**Transforming police car toy: product brief**

**Who it is for**
- Children from 3 years. The buyer is a toy importer who supplies discount chains and renews the range every year.
- Every restock must match the first delivery, and bought items need more than one source.

**What it is**
- A battery toy police car that drives about by itself, rises into a robot and closes again, with lights and a siren. It has no remote control.

**Targets**
- 200,000 a year.
- As a car: at most 225 mm long, 95 mm wide and 85 mm high, to fit the shelf box.
- At most 350 g with cells.
- As a robot: at least 170 mm tall and within 20 degrees of upright.
- At least 0.15 m/s on a hard floor.
- One full change, up and back, within 10 s.
- When a wall or chair leg stops it, it finds a new way without help.

**Power**
- 4.5 V from R6 (AA) cells, up to 14.5 mm in diameter and 50.5 mm long.
- 1.6 W in average play.

**Safety and handling**
- EN 71-1 and EN IEC 62115, including the drop tests.
- Cells can be reached only with a tool, and no loose fastener is left in the hand.
- The motor must not squeeze a finger as the body closes.
- A child will hold the body as it moves and push the robot shut. Neither may break it.

**Environment**
- Dry rooms, household dust, hard floors.

**The maker**
- A toy factory with its own tool room, plastics, metal, wire, finishing and electronics lines and hand assembly. Outside suppliers cover casting, machining, rubber, printing, textiles, packaging, motors and hardware.

---

**What the floor and the child ask**

Three loads size this toy: lifting the body, rolling the car, and a child's hand. I estimate 94 g of moving body, with its centre 75 mm ahead of the lift hinge. That is 0.92 N × 75 mm = 0.07 N m. The hand can stop the body anywhere or force it shut, so something must yield before a tooth breaks.

**Which part of the car stands up**

The whole car could tip up on its rear wheels. At 350 g, with half the weight on a front support 83 mm ahead of the rear axle, that takes 3.43 N × 41.5 mm = 0.14 N m. It also lifts the drive off the floor.

I keep the chassis and rear body level and swing up the front two thirds. A hinge at mid-wheelbase gives too little height: the hood tip is 88 mm ahead, and at 76 degrees it reaches only about 139 mm. With the hinge 53 mm behind the middle and 57 mm up, the tip is 141 mm ahead and 15 mm below it. It then rises to 141 sin 76° − 15 cos 76° + 57 = 190 mm.

The raised mass moves back to about 20 mm behind the middle. The rear axle is at 59 mm, so the robot does not tip backward.

**One motor, two jobs**

Separate motors for travel and lift would bring my mass estimate to 328 g, near the 350 g limit, and the lift would need end switches and control. One size 130 motor, always running one way, needs neither. Its 10-tooth pinion turns a 32-tooth gear on a long shaft, which feeds both trains.

- **Travel:** 3.2 × 3.6 × 1.8 = 20.7 to 1. At 4,500 rpm the 18 mm wheels turn at 217 rpm, or 0.20 m/s.
- **Lift:** 3.2 × 3 × 4³ = 614 to 1. The cam shaft turns at 7.3 rpm, one cycle in 8.2 s.

I estimate that the lift asks 0.09 N m of the cams. The motor's rated 0.5 mN m gives 0.0005 × 614 × 0.55 = 0.17 N m. With one 4:1 stage fewer it would give 0.042 N m, less than half of what the lift asks.

The price is that the toy also drives as a robot. It is fully closed for 80 degrees of the cam, only 1.8 s per cycle.

**Turning away from a wall**

A bumper switch would need a reversing drive. Instead, the two drive wheels sit in a 36 mm turret behind the front wheels, driven through its upright spindle. When the wheels are blocked, the spindle carries the turret round until they can pull again.

The car rests on a ring of 15.3 mm mean radius. With 1.5 N on it and friction of 0.25, the drag is 5.7 mN m. That holds the course against my estimate of 2 mN m while rolling. Swinging the turret asks 5.7 / 11.5 = 0.5 mN m of the motor before losses, against 1.5 at stall. A sharp start can also swing it.

One wheel is fast on the axle and one floats, so the turret can pivot. The front road wheels hang 1.8 mm clear, which leaves the load on the turret.

**Lifting with cams**

A crank would keep the body moving all the time. A cam can wait: 150 degrees of rise take 3.4 s, 50 degrees hold the robot up for 1.1 s, and 80 degrees let it down in 1.8 s. The cam only pushes. Springs and weight close the body, so the motor cannot squeeze a finger. At 100 mm from the hinge the weight presses with about 0.07 / 0.1 = 0.7 N, and at 25 mm with 2.8 N.

There is a cam on each side of the gearbox. Each pushes a roller on a rocker, then a 25 mm lever and a link to the torso. The links push 13 mm from the hinge, so together they carry at least 70 / 13 = 5.4 N. Cross ribs tie the torso's push arms to its tail against twisting.

That short radius costs stiffness. Two millimetres of play and bending there is 9 degrees of body, so I expect the robot to stand at 76 degrees, not at its 85-degree stop.

**When a child holds on**

Rocker and lever are separate, held together by a torsion spring of 1.2 mm wire. It holds 115 N mm, where I estimate that the lift asks 93. If the body is held, the spring yields. If the robot is forced shut, it gives up to 230 N mm.

If the cams themselves jam, a three-pawl clutch slips at about 0.24 N m. Without it, motor stall could bring 0.0015 × 614 × 0.55 = 0.51 N m. Shared by both 1.7 mm square shaft ends, the clutch torque gives 120 / (0.208 × 1.7³) = 117 MPa in shear. A jam on one side doubles that to 235 MPa, about where drawn C10C yields. The squares must grow or the steel be harder, and then it needs a test.

**Getting the wheels, arms and head out**

The front wheels must leave their arches before the nose folds. A fixed pin below the hinge draws a rod about 7.5 mm along the torso. The rod swings two pairs of 40 mm parallel links, which carry arms, side panels and front wheels about 18 mm outward.

The nose has its own link, anchored near dead centre with the lift hinge. It hardly moves at first, then folds the nose down. The blue hood strip stays on the torso, and the head comes out through the slot that it leaves.

**Shells, gears and pins at 200,000 a year**

Injection moulding suits the shells: ABS, mostly 1.4 mm thick, with about 1 degree of draft. Slides form the nose's grille and headlamps and the cabin's side windows. Lenses are polystyrene and drive tyres TPE. One hub serves all four wheels; one symmetrical arm serves both sides.

The gears alternate between nylon and acetal, so no mesh runs on its own material. The nylon cams meet acetal rollers. Pins and shafts are made from steel wire on a cold header, mostly 2 mm, knurled or squared where pressed in. The long drive shaft and the rear axle are two copies of one piece.

**Cells, board and wires over a moving hinge**

Three cells in series give 4.5 V. They lie across the car in a 57.2 by 44.8 mm well. Turned lengthwise, the well would reach 54.8 mm behind the middle, into the gearbox, whose lower part begins at 51.2.

One board serves sound and lamps, and the motor hangs straight on its supply. A stalled motor and a speaker peak together draw 0.5 + 0.17 = 0.67 A, more than the 0.5 A that the small slide switch is rated for. So the switch only turns on a 2 A MOSFET on the board, with about 1 mA, and the MOSFET carries the load. Should it fail shorted, the toy runs on until the cells are out; that fault is to be tested, and a switch for the full load fitted if the motor overheats. The lift hinge is two short pins, 14.8 mm apart at their tips. Six lamp wires cross the hinge axis between them, so they bend there instead of stretching.

**Building and opening it**

Gearbox, robot, nose, cabin and rear body are built separately. The turret is built up in the chassis. The gearbox goes in next, then the robot is pinned to it from both sides. The cabin and nose follow, then the rear body, screwed from below. The battery door has two tabs and one captive screw. Deeper repairs are limited, because trim and lenses are cemented.

**Check against the brief**

- **Volume:** moulding, stamping and heading suit 200,000 a year; mould cavities and assembly hours are still to be worked out.
- **Restocks, second sources:** the moulds keep the shapes the same; colours need master samples. Motor, switch, speaker, lamps and cells are common types. The waisted door screw and the washer-head screws are specials, and the sound chip is not chosen, so their second sources are still to be found.
- **Car size:** met, 201 × 84 × about 75 mm against 225 × 95 × 85.
- **Mass:** met on an estimate of 310 g against 350; to be weighed.
- **Robot height:** met by calculation, 190 mm at 76 degrees against 170.
- **Upright:** 14 degrees off by estimate; to be tested.
- **Speed:** 0.20 m/s at rated motor load; to be tested during the rise.
- **Full change:** 8.2 s at rated speed; to be tested as the cells run down. At 1.2 V a cell I calculate about 3,150 rpm at rated load: 11.7 s and 0.14 m/s, both missed. The motor needs a faster winding, or the buyer must say down to what voltage the limits hold.
- **Finding a new way:** provided by the turret; to be tested on real floors.
- **Supply:** 4.5 V met by three cells. Their size is met: 3 × 14.5 = 43.5 mm fits the 44.8 mm well, and 50.5 mm of length leaves 4.4 mm for the spring. The motor takes 4.5 × 0.25 = 1.13 W, which leaves 0.47 W for lamps and sound. The speaker's peaks of 0.17 A take 0.77 W and pass that, so average power is to be tested. A stalled motor can bring the current to 0.67 A, which the board's 2 A MOSFET carries; the switch, rated for 0.5 A, passes about 1 mA.
- **Tool access, captive fastener:** met. One cross-recess screw shuts the door, and its 2.3 mm thread cannot slip back through the 1.8 mm hole.
- **Finger safety:** closing is not motor-driven; to be tested.
- **Holding and forcing shut:** spring and clutch are provided; to be tested.
- **EN 71-1, EN IEC 62115:** to be tested. Cemented mirrors and pistols are the small parts I worry about in the drops.
- **Dry rooms, dust:** gears enclosed except in the turret, which is open at its wheels; no seals; dust to be tested.

There is no latch, so the body swings open when the toy is turned over. This stays open: a catch that the cams unlock before they lift must be added before release.

design.py (build123d, millimetres) builds the pieces and their assembly, and ends with product, the parts list, where each made piece names the folder of its shop programs. Its other words: bodies: what moves as one, the first standing still; joins: how the copies of a body hold; joints: a tree, each at 0 in the pose drawn; holds_by: the pair that keeps a setting, or hand, or load; stops: copies that meet at the end of a range; loops: pins that close a linkage; couples: gears, screws, belts and cables; followers: pushed along until they touch; rolls: how it runs on the floor; springs: their two ends; cables: drawn only; order: each copy with the way it comes from, and how far; show: about six seconds of the product at work; along: threaded on before the wire is fixed; yearly: how many are made in a year; spec: the ratings, loads, sizes and flows of such a product; drives: what moves each axis. Part 1 of 3:

FILE: design.py
"""Self-transforming robot police car. The nose points to -y; the origin is on the floor, midway between the axles."""
import functools
import math

from build123d import *


# Moulding
WALL = 1.4
DRAFT = 1
SEAM = 0.6  # between closed panels
PLAY = 0.2  # running fits of mouldings

# Wheels
AXLE_Y, AXLE_Z = 59, 16
TRACK = 42  # outer faces of the tyres
TYRE_W = 10
REAR_R, FRONT_R, RIM_R = 16, 15.2, 12.2
FRONT_Z = 17  # the front wheels hang clear of the floor, so that the turret carries the nose
SPOKES, TREADS = 10, 60

# The skin. A row is a section in an upright plane through (0, y), turned about z by its second number; then follow (out, up) points from the sill to the top.
NOSE_ROWS = [
    (-18, 0, (40.8, 6), (40.5, 13), (39.9, 14.5), (39.5, 24), (39.2, 33), (38.7, 40), (37.2, 45.6), (33.8, 48.6), (30.5, 49.8), (28.6, 51), (18, 52), (5, 52.6)),
    (-32, 0, (40.8, 6), (40.5, 13), (39.9, 14.5), (39.5, 24), (39.2, 33), (38.7, 39.6), (37.3, 44.9), (34.2, 48), (30, 49.2), (28.2, 50.2), (18, 51), (5, 51.5)),
    (-48, 0, (40.8, 6), (40.5, 13), (40, 14.5), (39.7, 24), (39.4, 32), (38.8, 38.6), (37.3, 43.9), (34, 47.1), (29, 48.1), (27.2, 49), (17.5, 49.7), (5, 50)),
    (-63, 0, (40.8, 6), (40.5, 13), (40, 14.5), (39.7, 23), (39.4, 31), (38.7, 37), (36.8, 42.2), (33.2, 45.3), (27.8, 46.1), (26, 47), (17, 47.8), (5, 48)),
    (-75, 0, (40.9, 6), (40.6, 13), (40, 14.5), (39.7, 22), (39.3, 29), (38.4, 34.8), (35.8, 39.8), (31.6, 42.5), (26.4, 43.4), (24.6, 44.4), (16, 45.4), (5, 45.7)),
    (-77, -16, (39.9, 6), (39.6, 12.8), (39, 14.3), (38.7, 21), (38.3, 27.5), (37.5, 32.6), (35.2, 37.4), (31.4, 40.3), (26.2, 41.7), (24.6, 42.7), (16, 44.2), (5, 45)),
    (-77, -31, (37.9, 6), (37.6, 12.6), (36.8, 14.1), (36.5, 21), (36, 27), (35, 31.6), (33.6, 35.2), (31, 38), (27.4, 39.6), (26, 40.5), (16.5, 43.1), (5, 44.8)),
    (-77, -45, (34.7, 6), (34.4, 12.5), (33.5, 14), (33.2, 21), (32.8, 26.5), (32.2, 30.8), (31.3, 33.6), (30.2, 35.8), (29, 37.3), (27.8, 38.2), (17, 42), (5, 44.6)),
    (-77, -60, (30.4, 6), (30.1, 12.5), (28.9, 14), (28.7, 21), (28.4, 26.5), (27.9, 30.6), (27.3, 33.4), (26.5, 35.7), (25.7, 37.2), (24.6, 38.1), (15, 41.8), (5, 44.4)),
    (-77, -75, (27.8, 6), (27.5, 12.5), (26.5, 14), (26.3, 21), (26, 26.5), (25.6, 30.6), (25.1, 33.4), (24.4, 35.7), (23.7, 37.2), (22.7, 38.1), (14, 41.7), (5, 44.3)),
    (-77, -90, (27.1, 6), (26.8, 12.5), (25.8, 14), (25.6, 21), (25.3, 26.5), (24.9, 30.6), (24.4, 33.4), (23.8, 35.7), (23.1, 37.2), (22.1, 38.1), (13.7, 41.7), (5, 44.3)),
]
NOSE_CREASES = (1, 2, 8, 9)
REAR_ROWS = [
    (12, 0, (40.8, 6), (40.5, 14), (39.6, 16), (39.3, 27), (39, 39), (38.3, 45), (37, 49.3), (35.2, 53), (32.5, 58), (29.3, 62.3), (25, 65.1), (17, 66.2), (5, 66.8)),
    (27, 0, (40.8, 6), (40.5, 14), (39.7, 16), (39.4, 27), (39.1, 39), (38.6, 45.5), (37.3, 50.3), (35, 53.8), (32.3, 58.2), (29, 62.2), (24.6, 64.9), (17, 66), (5, 66.6)),
    (42, 0, (40.9, 6), (40.6, 14), (40.2, 16), (39.9, 27), (39.6, 39), (39.1, 46), (37.4, 51.4), (33.6, 54.6), (31, 58), (27.8, 61.2), (23.4, 63.1), (16, 63.3), (5, 63.4)),
    (56, 0, (40.9, 6), (40.6, 14), (40.3, 16), (40, 27), (39.7, 39), (39.1, 46.5), (36.8, 52), (32.2, 54.8), (29.6, 57), (26.6, 59), (22.6, 60.1), (15.5, 60.3), (5, 60.4)),
    (69, 0, (40.9, 6), (40.7, 20), (40.1, 24), (39.8, 31), (39.4, 39), (38.6, 46.5), (36, 51.6), (31, 53.8), (28.4, 54.8), (25.4, 55.8), (21.6, 56.4), (15, 56.7), (5, 56.8)),
    (71, 16, (41.6, 6), (41.2, 23), (40, 26.5), (39.7, 32), (39.3, 39), (38.4, 45.6), (35.8, 50.4), (31, 52), (28.2, 52.6), (25, 53.2), (21, 53.8), (14.5, 54.7), (5, 55.7)),
    (71, 31, (42, 6), (41.5, 23), (39.8, 26.5), (39.5, 32), (39.1, 39), (38.1, 45.2), (35.6, 49.6), (31, 50.7), (28, 51), (24.6, 51.4), (20.6, 52), (14, 53.2), (5, 55.3)),
    (71, 45, (35, 6), (34.6, 23), (33.1, 26.5), (32.9, 32), (32.6, 39), (32.1, 45), (30.9, 49), (27.6, 50.2), (25, 50.4), (22, 50.7), (18.5, 51.2), (13, 52.6), (5, 55)),
    (71, 60, (29.4, 6), (29, 23), (27.6, 26.5), (27.4, 32), (27.1, 39), (26.8, 45), (26, 48.8), (23.4, 50), (21.2, 50.2), (18.8, 50.5), (16, 51), (11.5, 52.3), (5, 54.8)),
    (71, 75, (26.8, 6), (26.4, 23), (25.1, 26.5), (24.9, 32), (24.6, 39), (24.3, 45), (23.6, 48.8), (21.2, 50), (19.3, 50.2), (17.2, 50.5), (14.8, 51), (11, 52.2), (5, 54.6)),
    (71, 90, (26, 6), (25.6, 23), (24.3, 26.5), (24.1, 32), (23.8, 39), (23.5, 45), (22.9, 48.8), (20.6, 50), (18.8, 50.2), (16.8, 50.5), (14.5, 51), (10.8, 52.2), (5, 54.6)),
]
REAR_CREASES = (1, 2, 7)
CABIN_ROWS = [
    (-38, 0, (39, 32), (38.6, 35), (38, 37.5), (37.2, 39.2), (36, 40.3), (20, 45), (0, 46.8)),
    (-26, 0, (39, 38), (38.2, 42.5), (37, 45.6), (35.6, 47.5), (33.8, 48.6), (19, 52.4), (0, 53.8)),
    (-16, 0, (38.9, 40), (37.4, 47), (35, 51.8), (33.1, 54.2), (30.8, 55.4), (17.5, 57.9), (0, 58.9)),
    (-7, 0, (38.9, 40), (36.8, 49), (33.6, 55.8), (31, 59), (28.2, 60.4), (16, 62), (0, 62.7)),
    (2, 0, (38.9, 40), (36.6, 50), (32.6, 57.8), (29.4, 62), (26, 63.7), (14.5, 64.9), (0, 65.4)),
    (13, 0, (38.9, 40), (36.6, 50.4), (32.5, 58.2), (28.9, 62.8), (24.8, 65.1), (14, 66.3), (0, 66.8)),
    (27, 0, (39.1, 40), (37, 50.6), (32.3, 58.2), (28.7, 62.5), (24.2, 65), (13.5, 66.2), (0, 66.7)),
    (46, 0, (39.1, 40), (36.4, 50.4), (30.6, 57.8), (27, 61), (22.8, 62.9), (13, 64.3), (0, 64.9)),
]
CABIN_CREASES = (4,)
DOOR_ROWS = [
    (-70, 0, (40.8, 6), (40.5, 13.6), (40, 15), (39.8, 19), (39.6, 26), (39.4, 31), (39.3, 32.5), (38.3, 37.5), (36.3, 41.6), (33, 45)),
    (-48, 0, (40.8, 6), (40.5, 13.6), (39.9, 15), (39.7, 19), (39.4, 26), (39.2, 33.5), (39.3, 35), (38.6, 39.5), (37, 43.9), (34, 47.5)),
    (-30, 0, (40.8, 6), (40.5, 13.7), (39.7, 15.2), (39.3, 19), (38.7, 26), (38.7, 34.8), (39.3, 36.3), (38.6, 40.6), (37.2, 45), (34.6, 49)),
    (-2, 0, (40.8, 6), (40.5, 13.9), (39.6, 15.5), (39.1, 19.5), (38.3, 27), (38.4, 36.4), (39.2, 37.9), (38.6, 42.4), (37.4, 46.8), (35.2, 51)),
    (30, 0, (40.8, 6), (40.5, 14), (39.7, 16), (39.4, 20), (39.2, 28), (39, 38.2), (39.2, 39.7), (38.7, 44.6), (37.5, 49.6), (35.2, 54)),
]
DOOR_CREASES = (1, 2, 5, 6)
STRIP_ROWS = [(-92, 0, (16, 40.2), (8, 41), (0, 41.3)), (-80, 0, (16, 43.2), (8, 43.9), (0, 44.2)), (-62, 0, (16, 45.8), (8, 46.4), (0, 46.7)), (-45, 0, (16, 47.3), (8, 47.7), (0, 47.9)), (-28, 0, (16, 48.1), (8, 48.4), (0, 48.6))]

# Seams and openings in side view (y, z), plan (x, y) and front view (x, z). A third number rounds that corner; a point in brackets is passed by an arc.
SILL_Z = 11.6
DOOR_EDGE = [(-63.4, 0), (-63.1, 38.5, 5), (-60.2, 42, 5), (23.2, 49.2), (30, 40.6, 8), (26.8, 25, 25), (23.2, 18.6, 6), (18.4, 14.4), (19.6, 11), (19.6, 0)]
NOSE_EDGE = [(-112, -9), (-112, 10.2), (-92, 10.6, 40), (-78.3, 11.4), (-78, 16.6), [(-72.6, 28.4)], (-60, 33.3), (-50, 25), (-50, -9)]
DOOR_ARCH = [(-75.8, 0), (-75.8, FRONT_Z), [(-AXLE_Y, 33.3)], (-42.2, FRONT_Z), (-42.6, 0)]
REAR_EDGE = [(0, -9), (0, SILL_Z), (38.8, SILL_Z), (39.2, 15.6), [(AXLE_Y, 34.4)], (78.8, 15.6), (79, 12.8), (84, 13.2, 10), (104, 16), (104, -9)]
COWL = [(44, -19.6), (34, -24.2), [(17, -31.6)], (0, -33.8)]  # rear edge of the hood
SLOT = [(0, -88.8), (10.4, -86.3), (13.6, -33), (13.6, -15)]  # for the hood strip and the head
ROOF_SEAM = [(0, 41.6), (22, 41.6), (23.2, 36.2), (28.3, 30.6), (32, 27.6), (35.2, 26.9), (37.4, 28), (46, 28.4)]  # at ROOF_Z, leaning back by ROOF_LEAN
ROOF_Z, ROOF_LEAN = 64, 0.35
SCREEN = [(0, -40), (37, -40), (33.4, -25.4), [(29.6, -13)], (25.8, 2.4), [(13, -0.4)], (0, -1.3)]
SIDE_WINDOW = [(-12.4, 51.2, 1), [(1, 60.2)], (15, 62.7), (27, 62.3, 0.6), (20.3, 54.1, 0.6)]
GLAZING_HEM, SCREEN_Z = [(-40, 46.6), (-22, 46.6), (-15.5, 51.2), (-11, 50), (30, 53)], 48.7
QUARTER_WINDOW = [(25.4, 53.8, 0.5), (31.6, 61.6, 0.5), (49.6, 58.2, 0.5), (44.6, 54.6, 2)]
SHUT_LINE = [(0, -99.5), (14.5, -98.9), (20.5, -96.9), (25.5, -96.3)]  # front edge of the hood
GRILLE = [(0, 24.6), (21.8, 25.2), (22.9, 26.8), (18.6, 33), (0, 33.2)]
INTAKE = [(0, 14.4), (20.6, 14.4), (25, 16, 3), (34.4, 14.6, 8), (38.2, 14.2), (35.8, 19.8, 3), (34, 21.5, 2), (23.2, 21.2, 1), (20.6, 19.3), (0, 19.2)]
HEADLAMP = [(-96, 33.8), (-96.2, 29.9), (-83, 29.7, 9), (-75.9, 34.8), (-86, 34.6, 20)]
TAIL_LAMPS, TAIL_LAMP_Z = (11, 16, 21), (36, 44)
SCOOP, FILLER_CAP = [(35.6, 35), (42.4, 33.6), (35.2, 24)], [(72.4, 36.4, 3), (80.8, 36.4, 3), (80.8, 47, 3), (72.4, 47, 3)]
VENT_LINE = [(-32.2, 31), (-31.1, 23.3), (-36.6, 22), (-36.8, 15.6), (-36, 15.6), (-35.8, 21.3), (-30.1, 22.7), (-31.3, 31)]
DOOR_LINE = [(-23.8, 42), (-23, 26), (-20.7, 15.7), (16.6, 16), (16.6, 16.7), (-20, 16.4), (-22.2, 26), (-23, 42)]
SILL_LINE = [(23, 15.2), (32.8, 18), (37, 14.8), (37.4, 15.4), (33, 18.8), (23, 16)]
FLARE_X = 40.7

# Light bar, louvres, wing and mirrors
BAR_Y, BAR_Z, BAR_L, BAR_W = 14.2, 69, 52, 12.6
BEACON_IN, BEACON_OUT, BEACON_W, BEACON_H = 6.8, 24.2, 10.6, 6.3
BEACON_PEGS, BEACON_PEG_D, BAR_T = [(2.6, -3.4), (2.6, 3.4), (15.6, 0)], 1.6, 1.6
BAR_SCREW_X, BAR_LAMP_X, GLAZING_GATE = 3.6, 16, (0, 18)
LOUVRE_IN, LOUVRE_OUT, LOUVRE_END = 10, 21.6, 76
LOUVRE_TIPS = [(47, 65.2), (51.4, 64.6), (55.8, 63.6), (61, 62.1), (66.4, 60.5), (71.6, 58.2)]
WING_X, WING_FINS = 32.4, (7.2, 21.5)
WING_PEG_D, WING_ROOT = 5, 52.4  # the rear body's screws run into the wing's pegs
LOUVRE_PEGS, LOUVRE_PEG_D = [(18.8, 46), (18.8, 66)], 2.4
MIRROR_AT, MIRROR_STALK = (35.4, -10.2, 49.8), 2.6

# Screws and pins
PILOT, CLEAR, BOSS = 1.8, 2.5, 4.6  # for 2.3 mm tapping screws
SHAFT, TIGHT, LOOSE = 2, 1.98, 2.15  # steel shafts, and the holes that grip their knurls or bear them
PINION_BORE = 1.94  # grips the motor's smooth shaft
CAM_SHAFT_D, SQUARE, SQUARE_D = 2.4, 1.7, 2.3  # its square ends keep the two cams in phase
LEAD = 0.3  # chamfers of shafts and of the bores that they are pressed into
EYE = BOSS + 3.2  # a link's eye runs on a boss
LINK_T = 2
LAMP_HOLE = 3.1  # for 3 mm LEDs

# Gears
MODULE, SHIFT, BACKLASH = 0.5, 0.3, 0.1
PINION_Z, DRIVE_Z, TRANSFER_Z, WHEEL_Z, TURRET_Z, AXLE_CROWN_Z = 10, 32, 30, 40, 36, 18
PINION_L, GEAR_W, LONG_PINION = 4.4, 2.6, 7
MESH_Y, SECOND_X, CAM_GEAR_X, CAM_GEAR_W = 53, 0.2, -10.55, 3.5
CLUTCH_X, CLUTCH_W, CLUTCH_R, CLUTCH_NOTCHES, NOTCH_DEPTH, PAWL_T = -3.7, 3.1, 7.15, 12, 0.6, 2
CROWN_TIP, CROWN_ROOT, CROWN_BACK = 2.15, 3.25, 4.5  # from the axis of the crown's pinion
TRANSFER_END, END_PLAY = 2.45, 0.1  # where the transfer crown's own pinion ends; between the gears on a shaft
CLUTCH_HUB, CAM_GEAR_GATE, GATE_SINK = CLUTCH_X + TRANSFER_END + END_PLAY, (4.5, 0), 0.5  # gate marks lie in pockets, clear of running faces
SHAFT_Z = 25  # the long drive shaft
MOTOR_TAG_X, MOTOR_Y, MOTOR_Z = 7.4, 51, SHAFT_Z + MODULE * (PINION_Z + DRIVE_Z) / 2
LAY = (69.5, SHAFT_Z)  # the lay shaft
CENTRES = MODULE * (PINION_Z + WHEEL_Z) / 2 - 0.06  # the load takes up the play of the bores
CAM = (LAY[0] + CENTRES * math.cos(math.radians(78)), LAY[1] + CENTRES * math.sin(math.radians(78)))
CASE_X = 12.2
CASE_TOP, CASE_FOOT = 44.7, 12.4
CASE = [(51.2, CASE_FOOT, 2), (83.4, CASE_FOOT, 3), (84.8, 43.6, 8), (78, 49.9, 8), (65.5, 49.9, 6), (60, CASE_TOP), (24.2, CASE_TOP, 2), (24.2, 26.3, 2), (51.2, 26.3)]
CHAMBER = [(52.6, 13.8, 1), (82, 13.8, 2), (83.4, 43, 7), (77.4, 48.5, 7), (66, 48.5, 5), (60.5, 43.3), (52.6, 43.3)]
CRADLE = (25.7, 51.25, 27.75, 43.25)  # for a 130 motor, 25 long and 15 over its flats
CASE_SCREWS = [(54.4, 41.4), (80.4, 17)]
FOOT_X, FOOT_YS, FOOT_T = 18.7, (53.4, 76.5), 1.6
TURRET_Y, TURRET_D, TURRET_SCREW = -24, 36, 10.8
DRIVE_R, DRIVE_W, DRIVE_X, TREAD_T = 9, 5, 8, 1.5

# The lift
LIFT_AT, LIFT = (53, 57), 85
LEVER_AT, LEVER_LEAN, ROLLER_ARM, LEVER_L, ROLLER_D, ROLLER_L = (60.7, 23.2), 19.8, 14.6, 25, 4, 4.4
PUSH_AT = (58, 45)  # where the lift links push the torso
CAM_X, CAM_T, CAM_HUB, LEVER_X, LEVER_T = 14.7, 3, 4.2, 17.2, 2.4
LINK_X = LEVER_X + LEVER_T + PLAY
LINK_SCREW_X, POST_D, POST_END = LINK_X + LEVER_T + PLAY, 4.8, 29.5
SLEEVE_D, KNEE_ARM, KNEE_POST_D, KNEE_PEG_D = 7.2, 8.5, 4.4, 3  # the rocker's sleeve, and its post for the knee spring's hook
LEVER_STEP = (ROLLER_ARM + 2.8, LEVER_L - 4.4)  # where the lever's two plates are joined
HINGE_X, ROLLER_PIN_X = 15.4, 20.6  # under the heads of the pivot pins
# Torsion springs: wire, coil radius, whole turns, a point on each leg, and the degrees of preload
KNEE_SPRING = (1.2, 4.4, 4, (KNEE_ARM, 0), (7.4, 8.6), 42)  # 115 N mm holds the rocker to its lever, where the lift asks 93; 230 N mm when the robot is forced shut
NOSE_SPRING = (0.5, 1.85, 11, (2.9, -6.4), (-9.5, 4.6), 120)  # 10 N mm lifts the nose, whose weight gives 7, against its stop
HOOK_R, NOSE_SPRING_X, NOSE_PIN_X = 2.4, -24.4, -24.8
WAIT, RISE, RAISED, FALL = 20, 150, 50, 80  # degrees of the cam from here; it rests closed for the remainder
EASE = 0.2  # of each flank, at both ends
ANCHOR_AT = (50.8, 50.9)  # draws the pull rod
TIE_AT, TIE_X = (40.9, 54.9), 13.4  # the nose link's fixed end, at dead centre
FOLD_AT, CRANK_AT = (-38, 42), (-42.6, 35)
NOSE_LUG_X, ROOF_LUG_X, ROOF_LUG_PITCH = TIE_X + LINK_T + 0.4, 6.8, 3.9
SPRING_AT, SPRING_Z = (8.8, -43), (33, 40.4)
ROOF_OPEN, FOLD_SHUT = 20, -0.25  # the stops of roof and nose
TAIL_END, HOOD_STOP_Y, LEDGE = SPRING_AT[1] - 2, -43.3, [(-5, -89.5), (5, -89.5), (5, -85.6), (-5, -85.6)]  # the glazing's tails, the chest's ear and the nose's ledge that make them
KEEPER, KEEPER_Z = (3.3, -41), FOLD_AT[1] + SHAFT / 2 + 0.1  # two washer-head screws shut the nose pin in its groove

# The robot
RIM_Z, BACK_Z, TAIL_X = 37.8, 42, 9.4  # joint of chest and links; underside of the back plate
ARM_LINK_Z, ROD_Z, ROD_T = RIM_Z + 0.1, 40.15, 1.6
SHOULDER_X, SHOULDER_YS, ARM_LINK_L, ARM_LINK_ANGLE, ARM_PEG, ARM_PEG_D = 10, (-4, 11), 40, 30, 13, 2.6
ARM_OUT, ARM_AHEAD = math.sin(math.radians(ARM_LINK_ANGLE)), math.cos(math.radians(ARM_LINK_ANGLE))
ARM_X = SHOULDER_X + ARM_LINK_L * ARM_OUT
ELBOW_YS = [y - ARM_LINK_L * ARM_AHEAD for y in SHOULDER_YS]
BAR_SLOT_Y = SHOULDER_YS[0] - ARM_PEG * ARM_AHEAD
ARM_Z, ARM_T, DOOR_SCREWS, PISTOL_PEGS = 28, 2, [(-31, 31), (-13, 32.5)], [(-6, 34.6), (-6, 30.4)]
HEAD_Y, STRIP_PEGS = -60, (-52, -68)
HEAD = [(0, -74), (5.6, -74, 2), (9.2, -66, 4), (9.2, -53, 3), (6.5, -48), (0, -48)]
NECK_X, NECK_W, CHEST_Z, LOOM_AT = 6.5, 12.1, 31.6, (-4.9, 21)
CLIP_Y, CLIP_Z = -14, 55.4  # where the beacons' wires are fixed under the screen
RIB_X, RIB_Y, SPINE_Z, NECK_SCREWS = (2.7, 4.3), (-66, -21.4), 49, [(0, -32.6), (0, -24.4)]  # the ribs of neck and back
PUSH_ARM_Z, CROSS_RIB_YS, CROSS_RIB_Z = (38.2, 44.6, 49), (15.4, 20), 47  # foot, waist and crest of the arms that the lift links push, and their ribs
ROD_X, ROD_NOSE, ROD_SPRING_Y, ROD_SPRING_Z, OVERTRAVEL = 6.1, -20.6, (-17.6, 8.4), 37.5, 0.15
ARM_LINK_W, ARM_STOP, ARM_STOP_D = 6.6, 11.4, 2.8
SLEEVE_L, SLEEVES = 8, [(LOOM_AT[0], 75, 50.65), (0, 6, BACK_Z + WALL + 0.75)]  # where the lamp wires are fixed: on the gearbox, and on the robot's back
TRAY_Z, TRAY_SCREW, TRAY_LAMP = 22.4, (17, -87), (24.5, -89)

# The base
FLOOR_Z, CHASSIS_Z, DECK_Z = 5.6, 13, 27
PROW = [(0, -48), (19, -48, 6), (33, -37, 6)]
CHASSIS = [*PROW, (33, 39.6), (31.4, 42), (31.4, 86, 5), (20, 92.6, 10), (0, 92.6)]
DECK_END, HUMP_X, HUMP_Z, SADDLE_Y = 22, 5.7, 30.2, -11.1
CELL_YS, CELL_Z = (5.3, 20, 34.7), 14.6
WELL_X, WELL_Y, WELL_Z = 28.6, (-2.4, 42.4), 22  # for three IEC R6 cells, 14.5 x 50.5
DOME_Z = 20.2
DECK_SCREWS, BODY_SCREWS, TOWER_Z = [(26, -31), (26, -11)], [(27, 51.8), (24, 84.3)], 37
DECK_TOWER_Z = 14
HATCH_SCREW, HATCH_TAB_X = (0, 46.6), 19
WAIST_D, WAIST_L, DOOR_SCREW_L = 1.6, 2.2, 7  # the door's screw is captive: its thread cannot pass back through the door
SPEAKER_Y, SPEAKER_D = 70.5, 27
SWITCH_AT, SWITCH_EARS, SWITCH_THROW = (-24.8, 68.6, 12.4), 7.5, 3
BOARD_Y, BOARD_Z, BOARD_W, BOARD_H, BOARD_T = 86.4, 13, 25, 31, 1
SUPPLY_PAD, GATE_PAD, MOTOR_PAD, SPEAKER_PAD, LAMP_PADS = (10, -5), (10, -7.6), (7.5, -12.6), (2.5, -12.6), [(-2.4 + 2.6 * k, 13.2) for k in range(6)]  # from the middle of the board
CONTACT_T, CONTACT_X, CONTACT_Z, CONTACT_W, CONTACT_H = 0.4, WELL_X - 0.04, 7.2, 11, 14.6
PIP_D, PIP_H, TAG_W, TAG_H = 1.6, 1.2, 2.4, 3.2
CELL_L, CELL_WAYS = 50.3, (-1, 1, -1)  # where each cell's plus end points
PLUS_X = CONTACT_X - (CELL_Z - CONTACT_Z) * math.tan(math.radians(DRAFT)) - CONTACT_T - PIP_H


def flat(axis, at):
    """The sketch plane across that axis: (y, z) for "x", (x, z) for "y" and (x, y) for "z"."""
    return {"x": Plane.YZ.offset(at), "y": Plane.XZ.offset(-at), "z": Plane.XY.offset(at)}[axis]


def outline(points, grow=0):
    """A face through corners (u, v), rounded corners (u, v, radius) and points [(u, v)] on an arc."""
    spots = [Vector(*(p[0] if isinstance(p, list) else p[:2])) for p in points]
    if sum(a.cross(b).Z for a, b in zip(spots, spots[1:] + spots)) < 0:
        points, spots = points[::-1], spots[::-1]
    runs = []
    for k, (p, at) in enumerate(zip(points, spots)):
        if len(p) == 3:
            a, b = (spots[k - 1] - at).normalized(), (spots[(k + 1) % len(spots)] - at).normalized()
            half = math.radians(a.get_angle(b)) / 2
            runs += [(at + a * p[2] / math.tan(half), False), (at + (a + b).normalized() * p[2] * (1 / math.sin(half) - 1), True), (at + b * p[2] / math.tan(half), False)]
        else:
            runs.append((at, isinstance(p, list)))
    edges = []
    for k, (at, on_arc) in enumerate(runs):
        after, arc_next = runs[(k + 1) % len(runs)]
        if on_arc:
            edges.append(Edge.make_three_point_arc(runs[k - 1][0], at, after))
        elif not arc_next:
            edges.append(Edge.make_line(at, after))
    wire = Wire(edges)
    return Face(wire.offset_2d(grow, kind=Kind.INTERSECTION) if grow else wire)


def prism(axis, points, start, end, draft=0, grow=0):
    """An outline extruded along an axis; with draft it narrows from start to end."""
    face = flat(axis, start) * outline(points, grow)
    way = Vector(*(end - start if a == axis else 0 for a in "xyz"))
    face = face if face.normal_at().dot(way) > 0 else -face
    return Solid.extrude_taper(face, way, draft) if draft else Solid.extrude(face, way)


def rod(axis, centre, d, start, end, draft=0):
    """A round boss or hole of diameter d at start; with draft it narrows toward end."""
    plane = Plane(flat(axis, start).from_local_coords(centre), z_dir=[end - start if a == axis else 0 for a in "xyz"])
    length = abs(end - start)
    return Solid.make_cone(d / 2, d / 2 - length * math.tan(math.radians(draft)), length, plane) if draft else Solid.make_cylinder(d / 2, length, plane)


def box(u0, u1, v0, v1, r=0):
    return [(u, v, r) if r else (u, v) for u, v in ((u0, v0), (u1, v0), (u1, v1), (u0, v1))]


def flipped(points):
    return [[(-p[0][0], p[0][1])] if isinstance(p, list) else (-p[0], *p[1:]) for p in points]


def whole(half):
    """A symmetric outline from its half at +x."""
    return half + flipped([p for p in half[::-1] if isinstance(p, list) or p[0]])


def pair(*solids):
    return [*solids, *(s.mirror(Plane.YZ) for s in solids)]


def spots(*points):
    return [(side * x, y) for x, y in points for side in (1, -1)]


def fin(points, x0, x1, parting):
    """An upright plate with an outline in side view, drafted up and down from the parting."""
    lean = 30 * math.tan(math.radians(DRAFT / 2 + 0.1))
    return prism("x", points, x0 - 1, x1 + 1) & prism("y", [(x0, parting), (x0 + lean, parting - 30), (x1 - lean, parting - 30), (x1, parting), (x1 - lean, parting + 30), (x0 + lean, parting + 30)], -120, 120)


def pilot(axis, centre, start, end):
    return rod(axis, centre, PILOT + 0.04, start, end, 0.5)


def lead_in(d, start, way):
    """The chamfer at the mouth of a bore along z."""
    return rod("z", (0, 0), d + 2 * LEAD, start, start + way * (LEAD + 0.1), 45)


def smooth(rows, step):
    """Rows at even steps of their first number, on curves that pass through the given ones and never overshoot them."""
    gaps = [b[0] - a[0] for a, b in zip(rows, rows[1:])]
    rates = [[(v - u) / h for u, v in zip(a, b)] for a, b, h in zip(rows, rows[1:], gaps)]
    slopes = [rates[0], *([2 * p * q / (p + q) if p * q > 0 else 0 for p, q in zip(a, b)] for a, b in zip(rates, rates[1:])), rates[-1]]
    out, count = [], round(sum(gaps) / step)
    for i in range(count + 1):
        s, k = i * sum(gaps) / count, 0
        while k < len(gaps) - 1 and s > gaps[k]:
            s, k = s - gaps[k], k + 1
        t, h = s / gaps[k], gaps[k]
        out.append([(1 + 2 * t) * (1 - t) ** 2 * a + t * (1 - t) ** 2 * h * p + t * t * (3 - 2 * t) * b + t * t * (t - 1) * h * q for a, b, p, q in zip(rows[k], rows[k + 1], slopes[k], slopes[k + 1])])
    return out


def skin(rows, creases, depth, kind, step=6.5):
    """The solid that lies `depth` under a skin. kind: "bow" runs round an end of the car and back along the other side, "arch" spans it, "side" is one flank."""
    if kind == "bow":
        rows = rows + [(r[0], 2 * rows[-1][1] - r[1], *r[2:]) for r in rows[-2::-1]]
    if kind == "arch":
        last = 2 * (len(rows[0]) - 3)
        rows = [(*r, *((-x, z) for x, z in r[-2:1:-1])) for r in rows]
        creases = (*creases, *(last - c for c in creases[::-1]))
    run, table = 0, []
    for before, r in zip([rows[0], *rows], rows):
        run += abs(r[0] - before[0]) + 35 * math.radians(abs(r[1] - before[1]))
        table.append([run, r[0], r[1], *(v for p in r[2:] for v in p)])
    ends = [0, *creases, len(rows[0]) - 3]
    counts = [1 if b - a == 1 else b - a + 2 for a, b in zip(ends, ends[1:])]
    marks = [sum(counts[:k]) for k in range(len(counts) + 1)]
    planes, net = [], []
    for r in smooth(table, step):
        out = Vector(math.cos(math.radians(r[2])), math.sin(math.radians(r[2])))
        planes.append(Plane((0, r[1], 0), x_dir=out, z_dir=out.cross(Vector(0, 0, 1))))
        given = [planes[-1].from_local_coords(p) for p in zip(r[3::2], r[4::2])]
        curves = [Edge.make_spline(given[a:b + 1]) for a, b in zip(ends, ends[1:])]
        net.append([given[0], *(curve @ ((k + 1) / n) for curve, n in zip(curves, counts) for k in range(n))])
    wires = []
    for i, (plane, points) in enumerate(zip(planes, net)):
        sunk = []
        for j, p in enumerate(points):
            way = (points[min(j + 1, len(points) - 1)] - points[max(j - 1, 0)]).normalized()
            inward = plane.z_dir.cross(way)
            normal = way.cross(net[min(i + 1, len(net) - 1)][j] - net[max(i - 1, 0)][j]).normalized()
            sunk.append(p + inward * depth / max(abs(normal.dot(inward)), 0.7))
        first, last = (plane.to_local_coords(p) for p in (sunk[0], sunk[-1]))
        low = min(first.Y, last.Y) - 4 - depth
        corners = [(last.X, low), (first.X, low)] if kind == "arch" else [(last.X - 1 - depth / 4, last.Y), (last.X - 1 - depth / 4, low), (first.X, low)]
        corners = [sunk[-1], *(plane.from_local_coords(c) for c in corners), sunk[0]]
        edges = [Edge.make_spline(sunk[a:b + 1], parameters=list(range(b - a + 1))) if b - a > 1 else Edge.make_line(sunk[a], sunk[b]) for a, b in zip(marks, marks[1:])]
        wires.append(Wire(edges + [Edge.make_line(a, b) for a, b in zip(corners, corners[1:])]))
    return Solid.make_loft(wires)


@functools.cache
def nose_skin(depth):
    return skin(NOSE_ROWS, NOSE_CREASES, depth, "bow")


@functools.cache
def rear_skin(depth):
    return skin(REAR_ROWS, REAR_CREASES, depth, "bow")


@functools.cache
def cabin_skin(depth):
    return skin(CABIN_ROWS, CABIN_CREASES, depth, "arch")


@functools.cache
def door_skin(depth):
    return skin(DOOR_ROWS, DOOR_CREASES, depth, "side", 14)


@functools.cache
def strip_skin(depth):
    return skin(STRIP_ROWS, (), depth, "arch", 10)


def flare(y, z, r):
    """The lip round a wheel arch."""
    arch = lambda x, r: flat("x", x) * outline([(y - r - 0.7, 6), (y - r, z + 1), [(y, z + r)], (y + r, z + 1), (y + r + 0.7, 6)]).outer_wire()
    return Solid.make_loft([arch(36.2, r + 9), arch(FLARE_X, r + 2).rotate(Axis((FLARE_X, 0, 24), (0, 1, 0)), -DRAFT)], ruled=True)


def door_way(grow=0):
    return prism("x", DOOR_EDGE, -50, 50, grow=grow)


def ahead_of_cowl(grow=0):
    return prism("z", whole([(0, -120), (44, -120), *COWL]), -9, 80, grow=grow)


def ahead_of_roof_seam(grow=0):
    drop = Vector(0, ROOF_LEAN, 1) * ROOF_Z
    face = Pos(Vector(0, 0, ROOF_Z) - drop) * outline(whole([*ROOF_SEAM, (46, -70), (0, -70)]), grow)
    return Solid.extrude(face, drop * 1.2)


def hood_slot():
    return prism("z", whole(SLOT), 54, 36, DRAFT, grow=0.1)


def grille_ways():
    return [prism("y", whole(GRILLE), -110, -94), prism("y", whole(INTAKE), -110, -83)]


def headlamp_way():
    return prism("x", HEADLAMP, 23.4, 60)


def make_nose():
    with BuildPart() as nose:
        add(nose_skin(0))
        add(pair(flare(-60, 15.5, 17.8)))
        add(nose_skin(-0.7) & prism("y", whole(GRILLE), -110, -96.5, grow=1.9))
        add([nose_skin(-0.6) & ridge for ridge in pair(prism("z", [(10, -95), (13.2, -82), (10.9, -82)], 36, 50))])
        add(ahead_of_cowl(), mode=Mode.INTERSECT)
        add([prism("x", NOSE_EDGE, -50, 50), door_way()], mode=Mode.SUBTRACT)
        add([vent - nose_skin(0.45) for vent in pair(prism("z", [(13.6, -81), (22.4, -79), (22.4, -82.4), (14, -84.6)], 36, 50))], mode=Mode.SUBTRACT)
        add(prism("z", whole(SHUT_LINE + [(x, y + 0.6) for x, y in SHUT_LINE[::-1]]), 34.5, 50) - nose_skin(0.3), mode=Mode.SUBTRACT)
        # A flange stiffens the slot
        add(nose_skin(WALL) - (prism("z", whole(SLOT), 54, 36, DRAFT, grow=2) - nose_skin(3)), mode=Mode.SUBTRACT)
        add([hood_slot(), *grille_ways(), *pair(headlamp_way())], mode=Mode.SUBTRACT)
        # Pivot lugs, the crank for the nose link, the pad for the nose spring and the bosses for the tray
        y, z = FOLD_AT
        x0, x1 = NOSE_LUG_X - 0.15, NOSE_LUG_X + 2.4
        lug = fin([(y - 7.5, 54), (y - 3.2, z - 3.2, 3), (y + 2.9, z - 3.2, 3), (y + 4, 54)], x0, x1, 54)
        crank = fin([(y - 9, 54), (CRANK_AT[0] - 2.8, CRANK_AT[1] - 2.8, 2.6), (CRANK_AT[0] + 2, CRANK_AT[1] - 2.8, 2.6), (y + 2.9, z - 2.4, 3), (y + 4, 54)], x0, x1 + 0.8, 54)
        bosses = [rod("z", at, BOSS + 0.4, 46, TRAY_Z, 0.5) - pilot("z", at, TRAY_Z, 39) for at in spots(TRAY_SCREW)]
        u, v = NOSE_SPRING[4]
        pad = prism("z", box(NOSE_SPRING_X - 1.6, NOSE_SPRING_X + 1.6, y + u - 1.2, y + u + 2), z + v + NOSE_SPRING[0] / 2, 54)
        add([s & nose_skin(WALL / 2) for s in (lug.mirror(Plane.YZ), crank, pad, *bosses)])
        # The nose spring lifts this ledge against the tip of the hood strip
        add(prism("z", LEDGE, 39.2, 44) & strip_skin(WALL + 0.26))
        add([rod("x", FOLD_AT, TIGHT, -20, 0), rod("x", FOLD_AT, LOOSE, 0, 20), rod("x", CRANK_AT, TIGHT, 14, 20)], mode=Mode.SUBTRACT)
    return nose.part


LENS_GAP, LENS_T, PLUG = WALL + 0.08, 1.2, 0.7  # lenses and glazing lie behind the shells; a plug locates a lens in its opening


def make_front_lens():
    with BuildPart() as lens:
        add(nose_skin(LENS_GAP))
        add(prism("y", whole([(0, 16 + GATE_SINK), (1.2, 16 + GATE_SINK), (1.6, 16), (20, 16), (20.4, 23), (30, 23), (30.4, 28), (42, 28), (42, 35.4), (26, 34.8), (22, 34.2), (0, 34.2)]), -110, -70), mode=Mode.INTERSECT)
        add(prism("x", [(-110, 10), (-74.8, 10), (-73.6, 40), (-110, 40)], -50, 50), mode=Mode.INTERSECT)
        add(nose_skin(LENS_GAP + LENS_T + 0.2), mode=Mode.SUBTRACT)
        add((prism("y", whole(GRILLE), -110, -94, grow=-0.1) & nose_skin(LENS_GAP - PLUG)) - nose_skin(LENS_GAP + 0.4))  # it plugs into the grille
        # Flutes of the grille, and the dividers of the headlamps
        flutes = [prism("y", [(x - 2.2, 12), (x + 2.2, 12), (x + 2.7, 38), (x - 2.7, 38)], -110, -90) for x in (-15, -5, 5, 15)]
        flutes += pair(prism("y", [(29.8, 27), (30.8, 27), (31.4, 37), (30.4, 37)], -110, -80))
        add([flute - nose_skin(LENS_GAP + 0.4) for flute in flutes], mode=Mode.SUBTRACT)
    return lens.part


def tray_notch():
    return prism("z", box(-20.9, 20.9, -110, -97.6), TRAY_Z + 1, 15.8, DRAFT)


def fog_lamp_ways():
    return pair(prism("y", box(28.8, 34.5, 15.4, 17.8, 0.5), -110, -83))


def make_nose_tray():
    # It carries the lamps and closes the intakes from behind
    with BuildPart() as tray:
        add(nose_skin(LENS_GAP + 0.1))
        add(prism("x", [(-110, 12), (-82, 12), (-81.4, TRAY_Z), (-110, TRAY_Z)], -50, 50), mode=Mode.INTERSECT)
        add(nose_skin(LENS_GAP + 0.1 + WALL) & prism("z", box(-50, 50, -110, -70), 0, TRAY_Z - WALL), mode=Mode.SUBTRACT)
        add([way - nose_skin(LENS_GAP + 0.55) for way in fog_lamp_ways()], mode=Mode.SUBTRACT)
        add([tray_notch(), *(rod("z", at, CLEAR, 19, 24) for at in spots(TRAY_SCREW)), *(rod("z", at, LAMP_HOLE, 19, 24) for at in spots(TRAY_LAMP))], mode=Mode.SUBTRACT)
    return tray.part


def make_hood_strip():
    with BuildPart() as strip:
        add(strip_skin(0))
        add(prism("z", whole([*SLOT[:3], (13.6, -32), (0, -33)]), 30, 60, grow=-SEAM), mode=Mode.INTERSECT)
        add(strip_skin(WALL), mode=Mode.SUBTRACT)
        for y in STRIP_PEGS:
            add([rod("z", (0, y), 4.2, 50, BACK_Z + WALL, DRAFT) & strip_skin(WALL / 2), rod("z", (0, y), 2.4, BACK_Z + WALL, BACK_Z - 0.6)])
        add([rib & strip_skin(WALL / 2) for rib in pair(prism("z", box(0.8, 2, STRIP_PEGS[0], FOLD_AT[0]), 50, 44.9, 0.6))])
    return strip.part


def above_belt(lift):
    (y0, z0), (y1, z1) = DOOR_EDGE[2][:2], DOOR_EDGE[3]
    return prism("x", [(y0, z0 + lift), (2 * y1 - y0, 2 * z1 - z0 + lift), (2 * y1 - y0, 80), (y0, 80)], -50, 50)


def side_window_way():
    return prism("x", SIDE_WINDOW, 22, 60)


def mirror_way():
    return prism("x", box(MIRROR_AT[1] - MIRROR_STALK - 0.05, MIRROR_AT[1] + 0.05, MIRROR_AT[2] - 1.65, MIRROR_AT[2] + 0.65), 32, 60)


def roof_holes():
    return [*(rod("z", at, CLEAR, 60, 70) for at in spots((BAR_SCREW_X, BAR_Y))), *(rod("z", at, 4.4, 60, 70) for at in spots((BAR_LAMP_X, BAR_Y)))]


def make_cabin():
    with BuildPart() as cabin:
        add(cabin_skin(0))
        add(above_belt(0), mode=Mode.INTERSECT)
        add(ahead_of_roof_seam(-SEAM / 2), mode=Mode.INTERSECT)
        add([ahead_of_cowl(SEAM), prism("z", whole(SCREEN), 40, 70)], mode=Mode.SUBTRACT)
        add(cabin_skin(WALL), mode=Mode.SUBTRACT)
        add(prism("z", box(-7.4, 7.4, BAR_Y - 5.6, BAR_Y + 5.6), 65.9, 66.9))  # seat of the light bar
        add([*pair(side_window_way(), mirror_way()), *roof_holes()], mode=Mode.SUBTRACT)
        add(rod("z", GLAZING_GATE, 3, 64, 65.9), mode=Mode.SUBTRACT)  # room for the glazing's gate mark
    return cabin.part


def make_glazing():
    with BuildPart() as glazing:
        add(cabin_skin(LENS_GAP))
        add(prism("x", [*GLAZING_HEM, (30, 70), (-40, 70)], -50, 50), mode=Mode.INTERSECT)
        add(cabin_skin(0.1) & prism("z", whole(SCREEN), 46.6, 70, grow=-0.15))
        wipers = [[(-27, -27), (-3, -31.6), (-3, -30.6), (-27, -26.2)], [(4, -31), (29, -26.4), (29, -25.6), (4, -30)]]
        add([cabin_skin(-0.5) & prism("z", blade, 47, 60) for blade in wipers])
        arms = [[(-13, -30.6), (-4, -32.2), (-4, -29.6), (-13, -28.2)], box(-2, 2.6, -32.2, -30), [(5, -31.6), (15, -29.8), (15, -27.4), (5, -29)]]
        add([cabin_skin(-0.8) & prism("z", arm, 47, 60) for arm in arms])
        add(ahead_of_roof_seam(-SEAM), mode=Mode.INTERSECT)
        add([ahead_of_cowl(SEAM), prism("z", box(-14.2, 14.2, -40, -20), 40, SCREEN_Z), prism("z", box(-21, 21, 21, 50, 3), 55, 70)], mode=Mode.SUBTRACT)
        add(cabin_skin(LENS_GAP + LENS_T), mode=Mode.SUBTRACT)
        # Hinge lugs, the tails that take the roof spring and stop on the chest, a clip for the wires and the flat under the screw heads
        y, z = FOLD_AT
        lug = fin([(y - 2.6, z - 2.6, 1), (y + 11.6, z - 2.6, 3), (y + 21, 56), (y + 6.2, 56), (y + 6, SCREEN_Z), (y + 8.6, SCREEN_Z - 0.1), (y + 8.6, z + 2.15, 1), (y - 2.6, z + 2.1, 2)], ROOF_LUG_X - 0.15, ROOF_LUG_X + 2.3, 56)
        lugs = [lug, lug.moved(Pos(X=ROOF_LUG_PITCH))]
        add([s & cabin_skin(LENS_GAP + 0.5) for s in pair(*lugs)])
        add(pair(*(s & prism("z", box(0, 20, -50, y + 4), 30, 50) for s in lugs), rod("x", FOLD_AT, 4, ROOF_LUG_X + ROOF_LUG_PITCH + 1, NOSE_LUG_X - 0.2)))
        add([*pair(prism("z", box(ROOF_LUG_X + 0.4, NECK_W, TAIL_END, y - 1.6), SPRING_Z[1], z + 1.4)), rod("z", SPRING_AT, 2, z, SPRING_Z[1] - 1.6)])
        add([prism("z", box(x - 0.6, x + 0.6, CLIP_Y - 2, CLIP_Y + 2), 62, CLIP_Z - 1.2, 0.6) & cabin_skin(LENS_GAP + 0.5) for x in (-2.1, 2.1)])
        add(prism("z", box(-6.4, 6.4, BAR_Y - 3, BAR_Y + 3, 2), 63.6, 64.8))
        add([rod("x", FOLD_AT, LOOSE, -20, 20), *roof_holes()], mode=Mode.SUBTRACT)
    return glazing.part


def make_left_mirror():
    # Its peg lies on the origin, and its mirror face looks to +y
    with BuildPart() as part:
        with BuildSketch(Plane.XZ):
            with Locations((3.4, 2.9)):
                RectangleRounded(6.4, 4.4, 2.1)
        extrude(amount=3, taper=4)
        fillet(part.faces().sort_by(Axis.Y)[0].edges(), 1.6)
        add(prism("y", [(-0.4, -1.6), (2.2, -1.6), (4.6, 1.8), (1.4, 1.8), (1.1, 0.6), (-0.4, 0.6)], 0, -MIRROR_STALK))
    return part.part


def make_right_mirror():
    with BuildPart() as part:
        add(mirror(make_left_mirror(), Plane.YZ, mode=Mode.PRIVATE))
    return part.part


def beacon_plan():
    length, w = BEACON_OUT - BEACON_IN, BEACON_W / 2
    return [(0, -w), (length, -w, 4.2), (length, w, 4.2), (0, w)]


def make_light_bar():
    # The origin is the middle of the lenses' seats, which lie inside a raised rim
    with BuildPart() as bar:
        with BuildSketch(Plane.XY.offset(-BAR_T)):
            RectangleRounded(BAR_L, BAR_W, 4.6)
        extrude(amount=BAR_T + 0.5)
        fillet(bar.faces().sort_by(Axis.Z)[-1].edges(), 0.4)
        add(pair(prism("z", beacon_plan(), 0, 1, grow=0.08).moved(Pos(X=BEACON_IN))), mode=Mode.SUBTRACT)
        add(prism("z", box(-7.8, 7.8, -BAR_W / 2 - 0.1, BAR_W / 2 + 0.1), 66.9 - BAR_Z, 0))
        w, h = BEACON_W / 2, BEACON_H
        arch = [(-w, 0), (w, 0), (w - 0.5, h - 0.6, 2.2), (0, h, 9), (-w + 0.5, h - 0.6, 2.2)]
        add(prism("x", arch, -9, 9) & prism("z", box(-BEACON_IN + 0.1, BEACON_IN - 0.1, -9, 9), 0, h + 1, DRAFT))
        # Fine ribs run over the siren's housing
        add([prism("x", arch, x - 0.4, x + 0.4, grow=0.2) & prism("z", box(-9, 9, -9, 9), 0.2, h + 1) for x in (1.6 * k for k in range(-3, 4))])
        room = prism("z", box(-5.3, 5.3, -3.8, 3.8), -3, h - 1.7, DRAFT)
        add(room - [rod("z", at, BOSS + 0.2, h, -3.5, 0.5) for at in spots((BAR_SCREW_X, 0))], mode=Mode.SUBTRACT)
        add([*(pilot("z", at, -2.2, h - 1.7) for at in spots((BAR_SCREW_X, 0))), *(rod("z", at, LAMP_HOLE, -2, 1) for at in spots((BAR_LAMP_X, 0)))], mode=Mode.SUBTRACT)
        add([rod("z", at, BEACON_PEG_D + 0.1, -2, 1) for at in spots(*((BEACON_IN + x, y) for x, y in BEACON_PEGS))], mode=Mode.SUBTRACT)
    return bar.part

def make_beacon_lens(staked=True):
    # Three pegs pass through the light bar and are heat-staked under it
    length, w, h = BEACON_OUT - BEACON_IN, BEACON_W / 2, BEACON_H
    with BuildPart() as lens:
        add(prism("z", beacon_plan(), 0, h - 0.2, 3))
        fillet(lens.faces().sort_by(Axis.Z)[-1].edges().filter_by(lambda e: e.center().X > 1), 2.2)
        room = prism("z", [(1.4, -w + 1.1), (length - 1.1, -w + 1.1, 3.1), (length - 1.1, w - 1.1, 3.1), (1.4, w - 1.1)], 0, h - 1.4, 3)
        add(room.fillet(1.2, room.faces().sort_by(Axis.Z)[-1].edges().filter_by(lambda e: e.center().X > 2)), mode=Mode.SUBTRACT)
        # Flutes spread the light
        add([rod("z", (2.8 + 1.7 * k, side * (w - 1.15)), 1.2, h - 1.4, 0, 3) for k in range(1, 7) for side in (1, -1)])
        for at in BEACON_PEGS:
            add([rod("z", at, 2.2, h - 1.3, 0, 0.6), rod("z", at, BEACON_PEG_D, 0, -BAR_T)])
            add(rod("z", at, 1.5 * BEACON_PEG_D, -BAR_T, -BAR_T - 0.5) if staked else rod("z", at, BEACON_PEG_D, -BAR_T, -BAR_T - 0.5 * 1.5 ** 2))
    return lens.part


PANEL_BEVEL = Plane((37.5, 22.6, 48.4), z_dir=(-0.7, 0.85, 0.5))


def make_left_side_panel():
    with BuildPart() as door:
        add(door_skin(0))
        add(flare(-AXLE_Y, 16.5, 16.8))
        add(door_way(-SEAM) & prism("x", [(-70, SILL_Z), (40, SILL_Z), (40, 37), (21, 50.4), (-70, 50.4)], 20, 50), mode=Mode.INTERSECT)
        add(prism("x", DOOR_ARCH, 20, 50), mode=Mode.SUBTRACT)
        # Gills above the wheel, the vent behind it, and the lines of the door
        lines = [*([(y, 35.8), (y + 2.4, 35.8), (y + 3.2, 40.4), (y + 0.8, 40.4)] for y in (-56, -51)), VENT_LINE, DOOR_LINE]
        add([prism("x", line, 30, 50) - door_skin(0.4) for line in lines], mode=Mode.SUBTRACT)
        add(door_skin(WALL), mode=Mode.SUBTRACT)
        add(prism("x", box(-80, 40, 0, 60), 20, 34), mode=Mode.SUBTRACT)
        split(bisect_by=PANEL_BEVEL, keep=Keep.BOTTOM)  # a bevel lets it slip out past the rear body
        face = ARM_X + ARM_T / 2
        add([rod("x", at, BOSS + 0.2, 38.1, face, 0.5) - pilot("x", at, face, 37.5) for at in DOOR_SCREWS])
    return door.part


def make_right_side_panel():
    with BuildPart() as door:
        add(mirror(make_left_side_panel(), Plane.YZ, mode=Mode.PRIVATE))
    return door.part


def quarter_way():
    return prism("x", QUARTER_WINDOW, 21, 60)


def tail_ways(grow=0):
    z0, z1 = TAIL_LAMP_Z
    return pair(*(prism("y", [(x - 1, z0), (x + 2.2, z0), (x + 1.6, z1), (x - 1.6, z1)], 88, 110, grow=grow) for x in TAIL_LAMPS))


def hinge_way():
    return prism("z", whole([(0, 20), (CASE_X + 0.6, 20), (CASE_X + 0.6, 46), (HINGE_X + 1.4, 49), (HINGE_X + 1.4, 57), (CASE_X + 0.6, 60.4), (0, 60.4)]), 52, 70)


def wing_sockets():
    return [rod("z", at, WING_PEG_D + 0.12, WING_ROOT, TOWER_Z + WALL, 0.5) for at in spots(BODY_SCREWS[1])]


def make_rear_body():
    with BuildPart() as body:
        add(rear_skin(0))
        add(pair(flare(AXLE_Y, 14.6, 19.8)))
        add([prism("x", REAR_EDGE, -50, 50), door_way(), ahead_of_roof_seam(SEAM / 2), hinge_way()], mode=Mode.SUBTRACT)
        # Scoops and sill lines ahead of the wheels, and the filler cap on the left
        marks = [*pair(prism("x", SCOOP, 30, 50), prism("x", SILL_LINE, 30, 50)), prism("x", FILLER_CAP, 30, 50) - prism("x", FILLER_CAP, 30, 50, grow=-0.9)]
        add([mark - rear_skin(0.4) for mark in marks], mode=Mode.SUBTRACT)
        add(rear_skin(WALL), mode=Mode.SUBTRACT)
        add([*pair(quarter_way()), *tail_ways()], mode=Mode.SUBTRACT)
        # Bosses for the chassis screws, and sockets for the wing
        bosses = [rod("z", at, BOSS + 0.4, 62, TOWER_Z, 0.5) - pilot("z", at, TOWER_Z, 56.5) for at in spots(BODY_SCREWS[0])]
        bosses += [rod("z", at, WING_PEG_D + 2.6, WING_ROOT, TOWER_Z, 0.5) for at in spots(BODY_SCREWS[1])]
        ribs = pair(prism("z", box(34.4, 44, 33.2, 34.9), 54, 16, 0.5))  # they stiffen the flanks
        add([s & rear_skin(WALL / 2) for s in (*bosses, *ribs)])
        add([*wing_sockets(), *(rod("z", at, CLEAR, TOWER_Z, 40) for at in spots(BODY_SCREWS[1])), *(rod("z", at, LOUVRE_PEG_D + 0.1, 52, 70) for at in spots(*LOUVRE_PEGS))], mode=Mode.SUBTRACT)
    return body.part


def make_left_quarter_window():
    with BuildPart() as pane:
        add(rear_skin(LENS_GAP))
        add(prism("x", [(24.2, 52.2, 1), (31.2, 61.4, 1), (49.15, 58.2), (49.15, 56), (46, 52.8, 1)], 26.2, 33.6), mode=Mode.INTERSECT)
        add(prism("x", QUARTER_WINDOW, 26.2, 40, grow=-0.1) & rear_skin(LENS_GAP - PLUG))  # it plugs into the opening
        add(rear_skin(LENS_GAP + WALL), mode=Mode.SUBTRACT)
    return pane.part


def make_right_quarter_window():
    with BuildPart() as pane:
        add(mirror(make_left_quarter_window(), Plane.YZ, mode=Mode.PRIVATE))
    return pane.part


def make_tail_lens():
    with BuildPart() as lens:
        add(rear_skin(LENS_GAP))
        add(prism("y", box(-24.6, 24.6, TAIL_LAMP_Z[0] - 1.4, TAIL_LAMP_Z[1] + 1.4, 1), 84, 110), mode=Mode.INTERSECT)
        add([way & rear_skin(LENS_GAP - PLUG) for way in tail_ways(-0.1)])
        add(rear_skin(LENS_GAP + LENS_T), mode=Mode.SUBTRACT)
    return lens.part


def make_louvres():
    steps = [p for y, z in LOUVRE_TIPS for p in ((y, z), (y + 1.6, z - 1.1))]
    with BuildPart() as cover:
        rib = prism("x", [(42.9, 50), (42.9, 64.4), *steps, (LOUVRE_END - 0.2, 56.2), (LOUVRE_END, 50)], 0, 30)
        add(pair(rib & prism("z", box(LOUVRE_IN - 0.3, LOUVRE_OUT + 0.6, 30, 90), 54, 70, 3)))
        add(prism("x", [(59.6, 58.6), (59.7, 60.6), (63, 60.2), (63.8, 59.4), (67, 59.1), (67.8, 58.2), (71, 57.9), (71.8, 56.9), (75.4, 56.2), (75.6, 54.4), (69, 56.6)], -12, 12))
        add(rear_skin(-0.05), mode=Mode.SUBTRACT)
        add([(rod("z", at, LOUVRE_PEG_D, 50, 70) & rear_skin(-0.2)) - rear_skin(WALL) for at in spots(*LOUVRE_PEGS)])
    return cover.part


BLADE = [(80.6, 54.4), [(87, 53.2)], (92, 58.2)]  # top of the wing in side view


def make_wing():
    with BuildPart() as wing:
        add(prism("x", [*BLADE, (93.35, 57.7), [(88, 52)], (80.2, 53)], -WING_X + 1, WING_X - 1))
        add([fin([(84.2, 52.6), (88.8, 58.6, 1), (92.6, 59.6, 0.6), (92.6, 57.8), (90.6, 54.8), (88, 53)], side * x - 0.8, side * x + 0.8, 50) for x in WING_FINS for side in (1, -1)])
        plate = [(77.4, 53.8, 0.5), (87.8, 51.2, 1), (93.6, 55, 1), (92.6, 59.8, 1), (89.8, 60.7, 1), (78.6, 58, 1)]
        add(pair(fin(plate, WING_X - 1.8, WING_X, 54.4)))
        for at in spots(BODY_SCREWS[1]):
            add([rod("z", at, WING_PEG_D, WING_ROOT, TOWER_Z + WALL, 0.5), rod("z", at, WING_PEG_D, WING_ROOT, 53)])
            add(pilot("z", at, TOWER_Z + WALL, WING_ROOT - 1), mode=Mode.SUBTRACT)
    return wing.part


def tyre(radius, treads):
    # The outer face is at z = 0, and the wheel's axis is z
    with BuildPart() as part:
        with BuildSketch(Plane.XZ):
            add(outline([(RIM_R + 0.04, 0), (radius - 0.16, 0, 1.2), (radius, -TYRE_W), (radius - 1.5, -TYRE_W), (radius - 1.7, -3), (RIM_R + 0.3, -3), (RIM_R + 0.04, -2.5)]))
        revolve()
        if treads:
            with BuildSketch(Plane.XY.offset(1)):
                with PolarLocations(radius, treads):
                    Rectangle(1.2, 0.95)
            extrude(amount=-TYRE_W - 2, taper=0.7, mode=Mode.SUBTRACT)
    return part.part


def make_front_tyre():
    return tyre(FRONT_R, 0)


def make_rear_tyre():
    return tyre(REAR_R, TREADS)


HUB_BACK, HUB_BORE = -9.6, -2.6


def make_hub():
    with BuildPart() as hub:
        with BuildSketch(Plane.XZ):
            add(outline([(0, -1.4), (2, -1.4), (2.2, -0.8), (4, -0.8), (4.3, -4.4), (RIM_R - 1.4, -4.4), (RIM_R - 1.2, 0), (RIM_R, 0), (RIM_R, -3), (RIM_R + 0.7, -3), (RIM_R + 0.7, -4.2), (RIM_R - 0.2, -4.2), (RIM_R - 0.3, -5.7), (2.4, -5.7), (2.3, HUB_BACK), (TIGHT / 2 + LEAD, HUB_BACK), (TIGHT / 2, HUB_BACK + LEAD), (TIGHT / 2, HUB_BORE), (0, HUB_BORE)]))
        revolve()
        spoke = prism("y", [(3.8, -4.6), (RIM_R - 0.8, -4.6), (RIM_R - 0.8, -0.2), (3.8, -1)], -2, 2) & prism("z", [(3, -1), (RIM_R, -0.8), (RIM_R, 0.8), (3, 1)], -4.6, 0, 4)
        with PolarLocations(0, SPOKES):
            add(spoke)
        with BuildSketch(Plane.XY.offset(-0.8)):
            with PolarLocations(3.1, 5):
                Circle(0.55)
        extrude(amount=-0.5, mode=Mode.SUBTRACT)
    return hub.part


def involute(angle):
    return math.tan(angle) - angle


def half_tooth(teeth, shift, r):
    """Half the angle that a tooth spans at radius r."""
    base, pressure = MODULE * teeth / 2 * math.cos(math.radians(20)), math.radians(20)
    thick = MODULE * (math.pi / 2 + 2 * shift * math.tan(pressure)) - BACKLASH / 2
    return thick / (MODULE * teeth) + involute(pressure) - involute(math.acos(min(base / r, 1)))


def polar(r, angle):
    return (r * math.cos(angle), r * math.sin(angle))


def spur(teeth, start, end):
    """Involute teeth about z, the first on +x. Pinions are shifted out, and wheels in."""
    shift, pitch = SHIFT if teeth == PINION_Z else -SHIFT, MODULE * teeth / 2
    root, tip = pitch + MODULE * (shift - 1.25), pitch + MODULE * (shift + 0.85)
    low = max(root, pitch * math.cos(math.radians(20)))
    points = []
    for k in range(teeth):
        flank = lambda r, side: polar(r, 2 * math.pi * k / teeth + side * half_tooth(teeth, shift, r))
        rise = [flank(root, -1), flank(low, -1), [flank((low + tip) / 2, -1)], flank(tip, -1)]
        drop = [flank(tip, 1), [flank((low + tip) / 2, 1)], flank(low, 1), flank(root, 1)]
        points += rise + drop if low > root + 0.2 else rise[:1] + rise[2:] + drop[:2] + drop[3:]
    return prism("z", points, start, end)
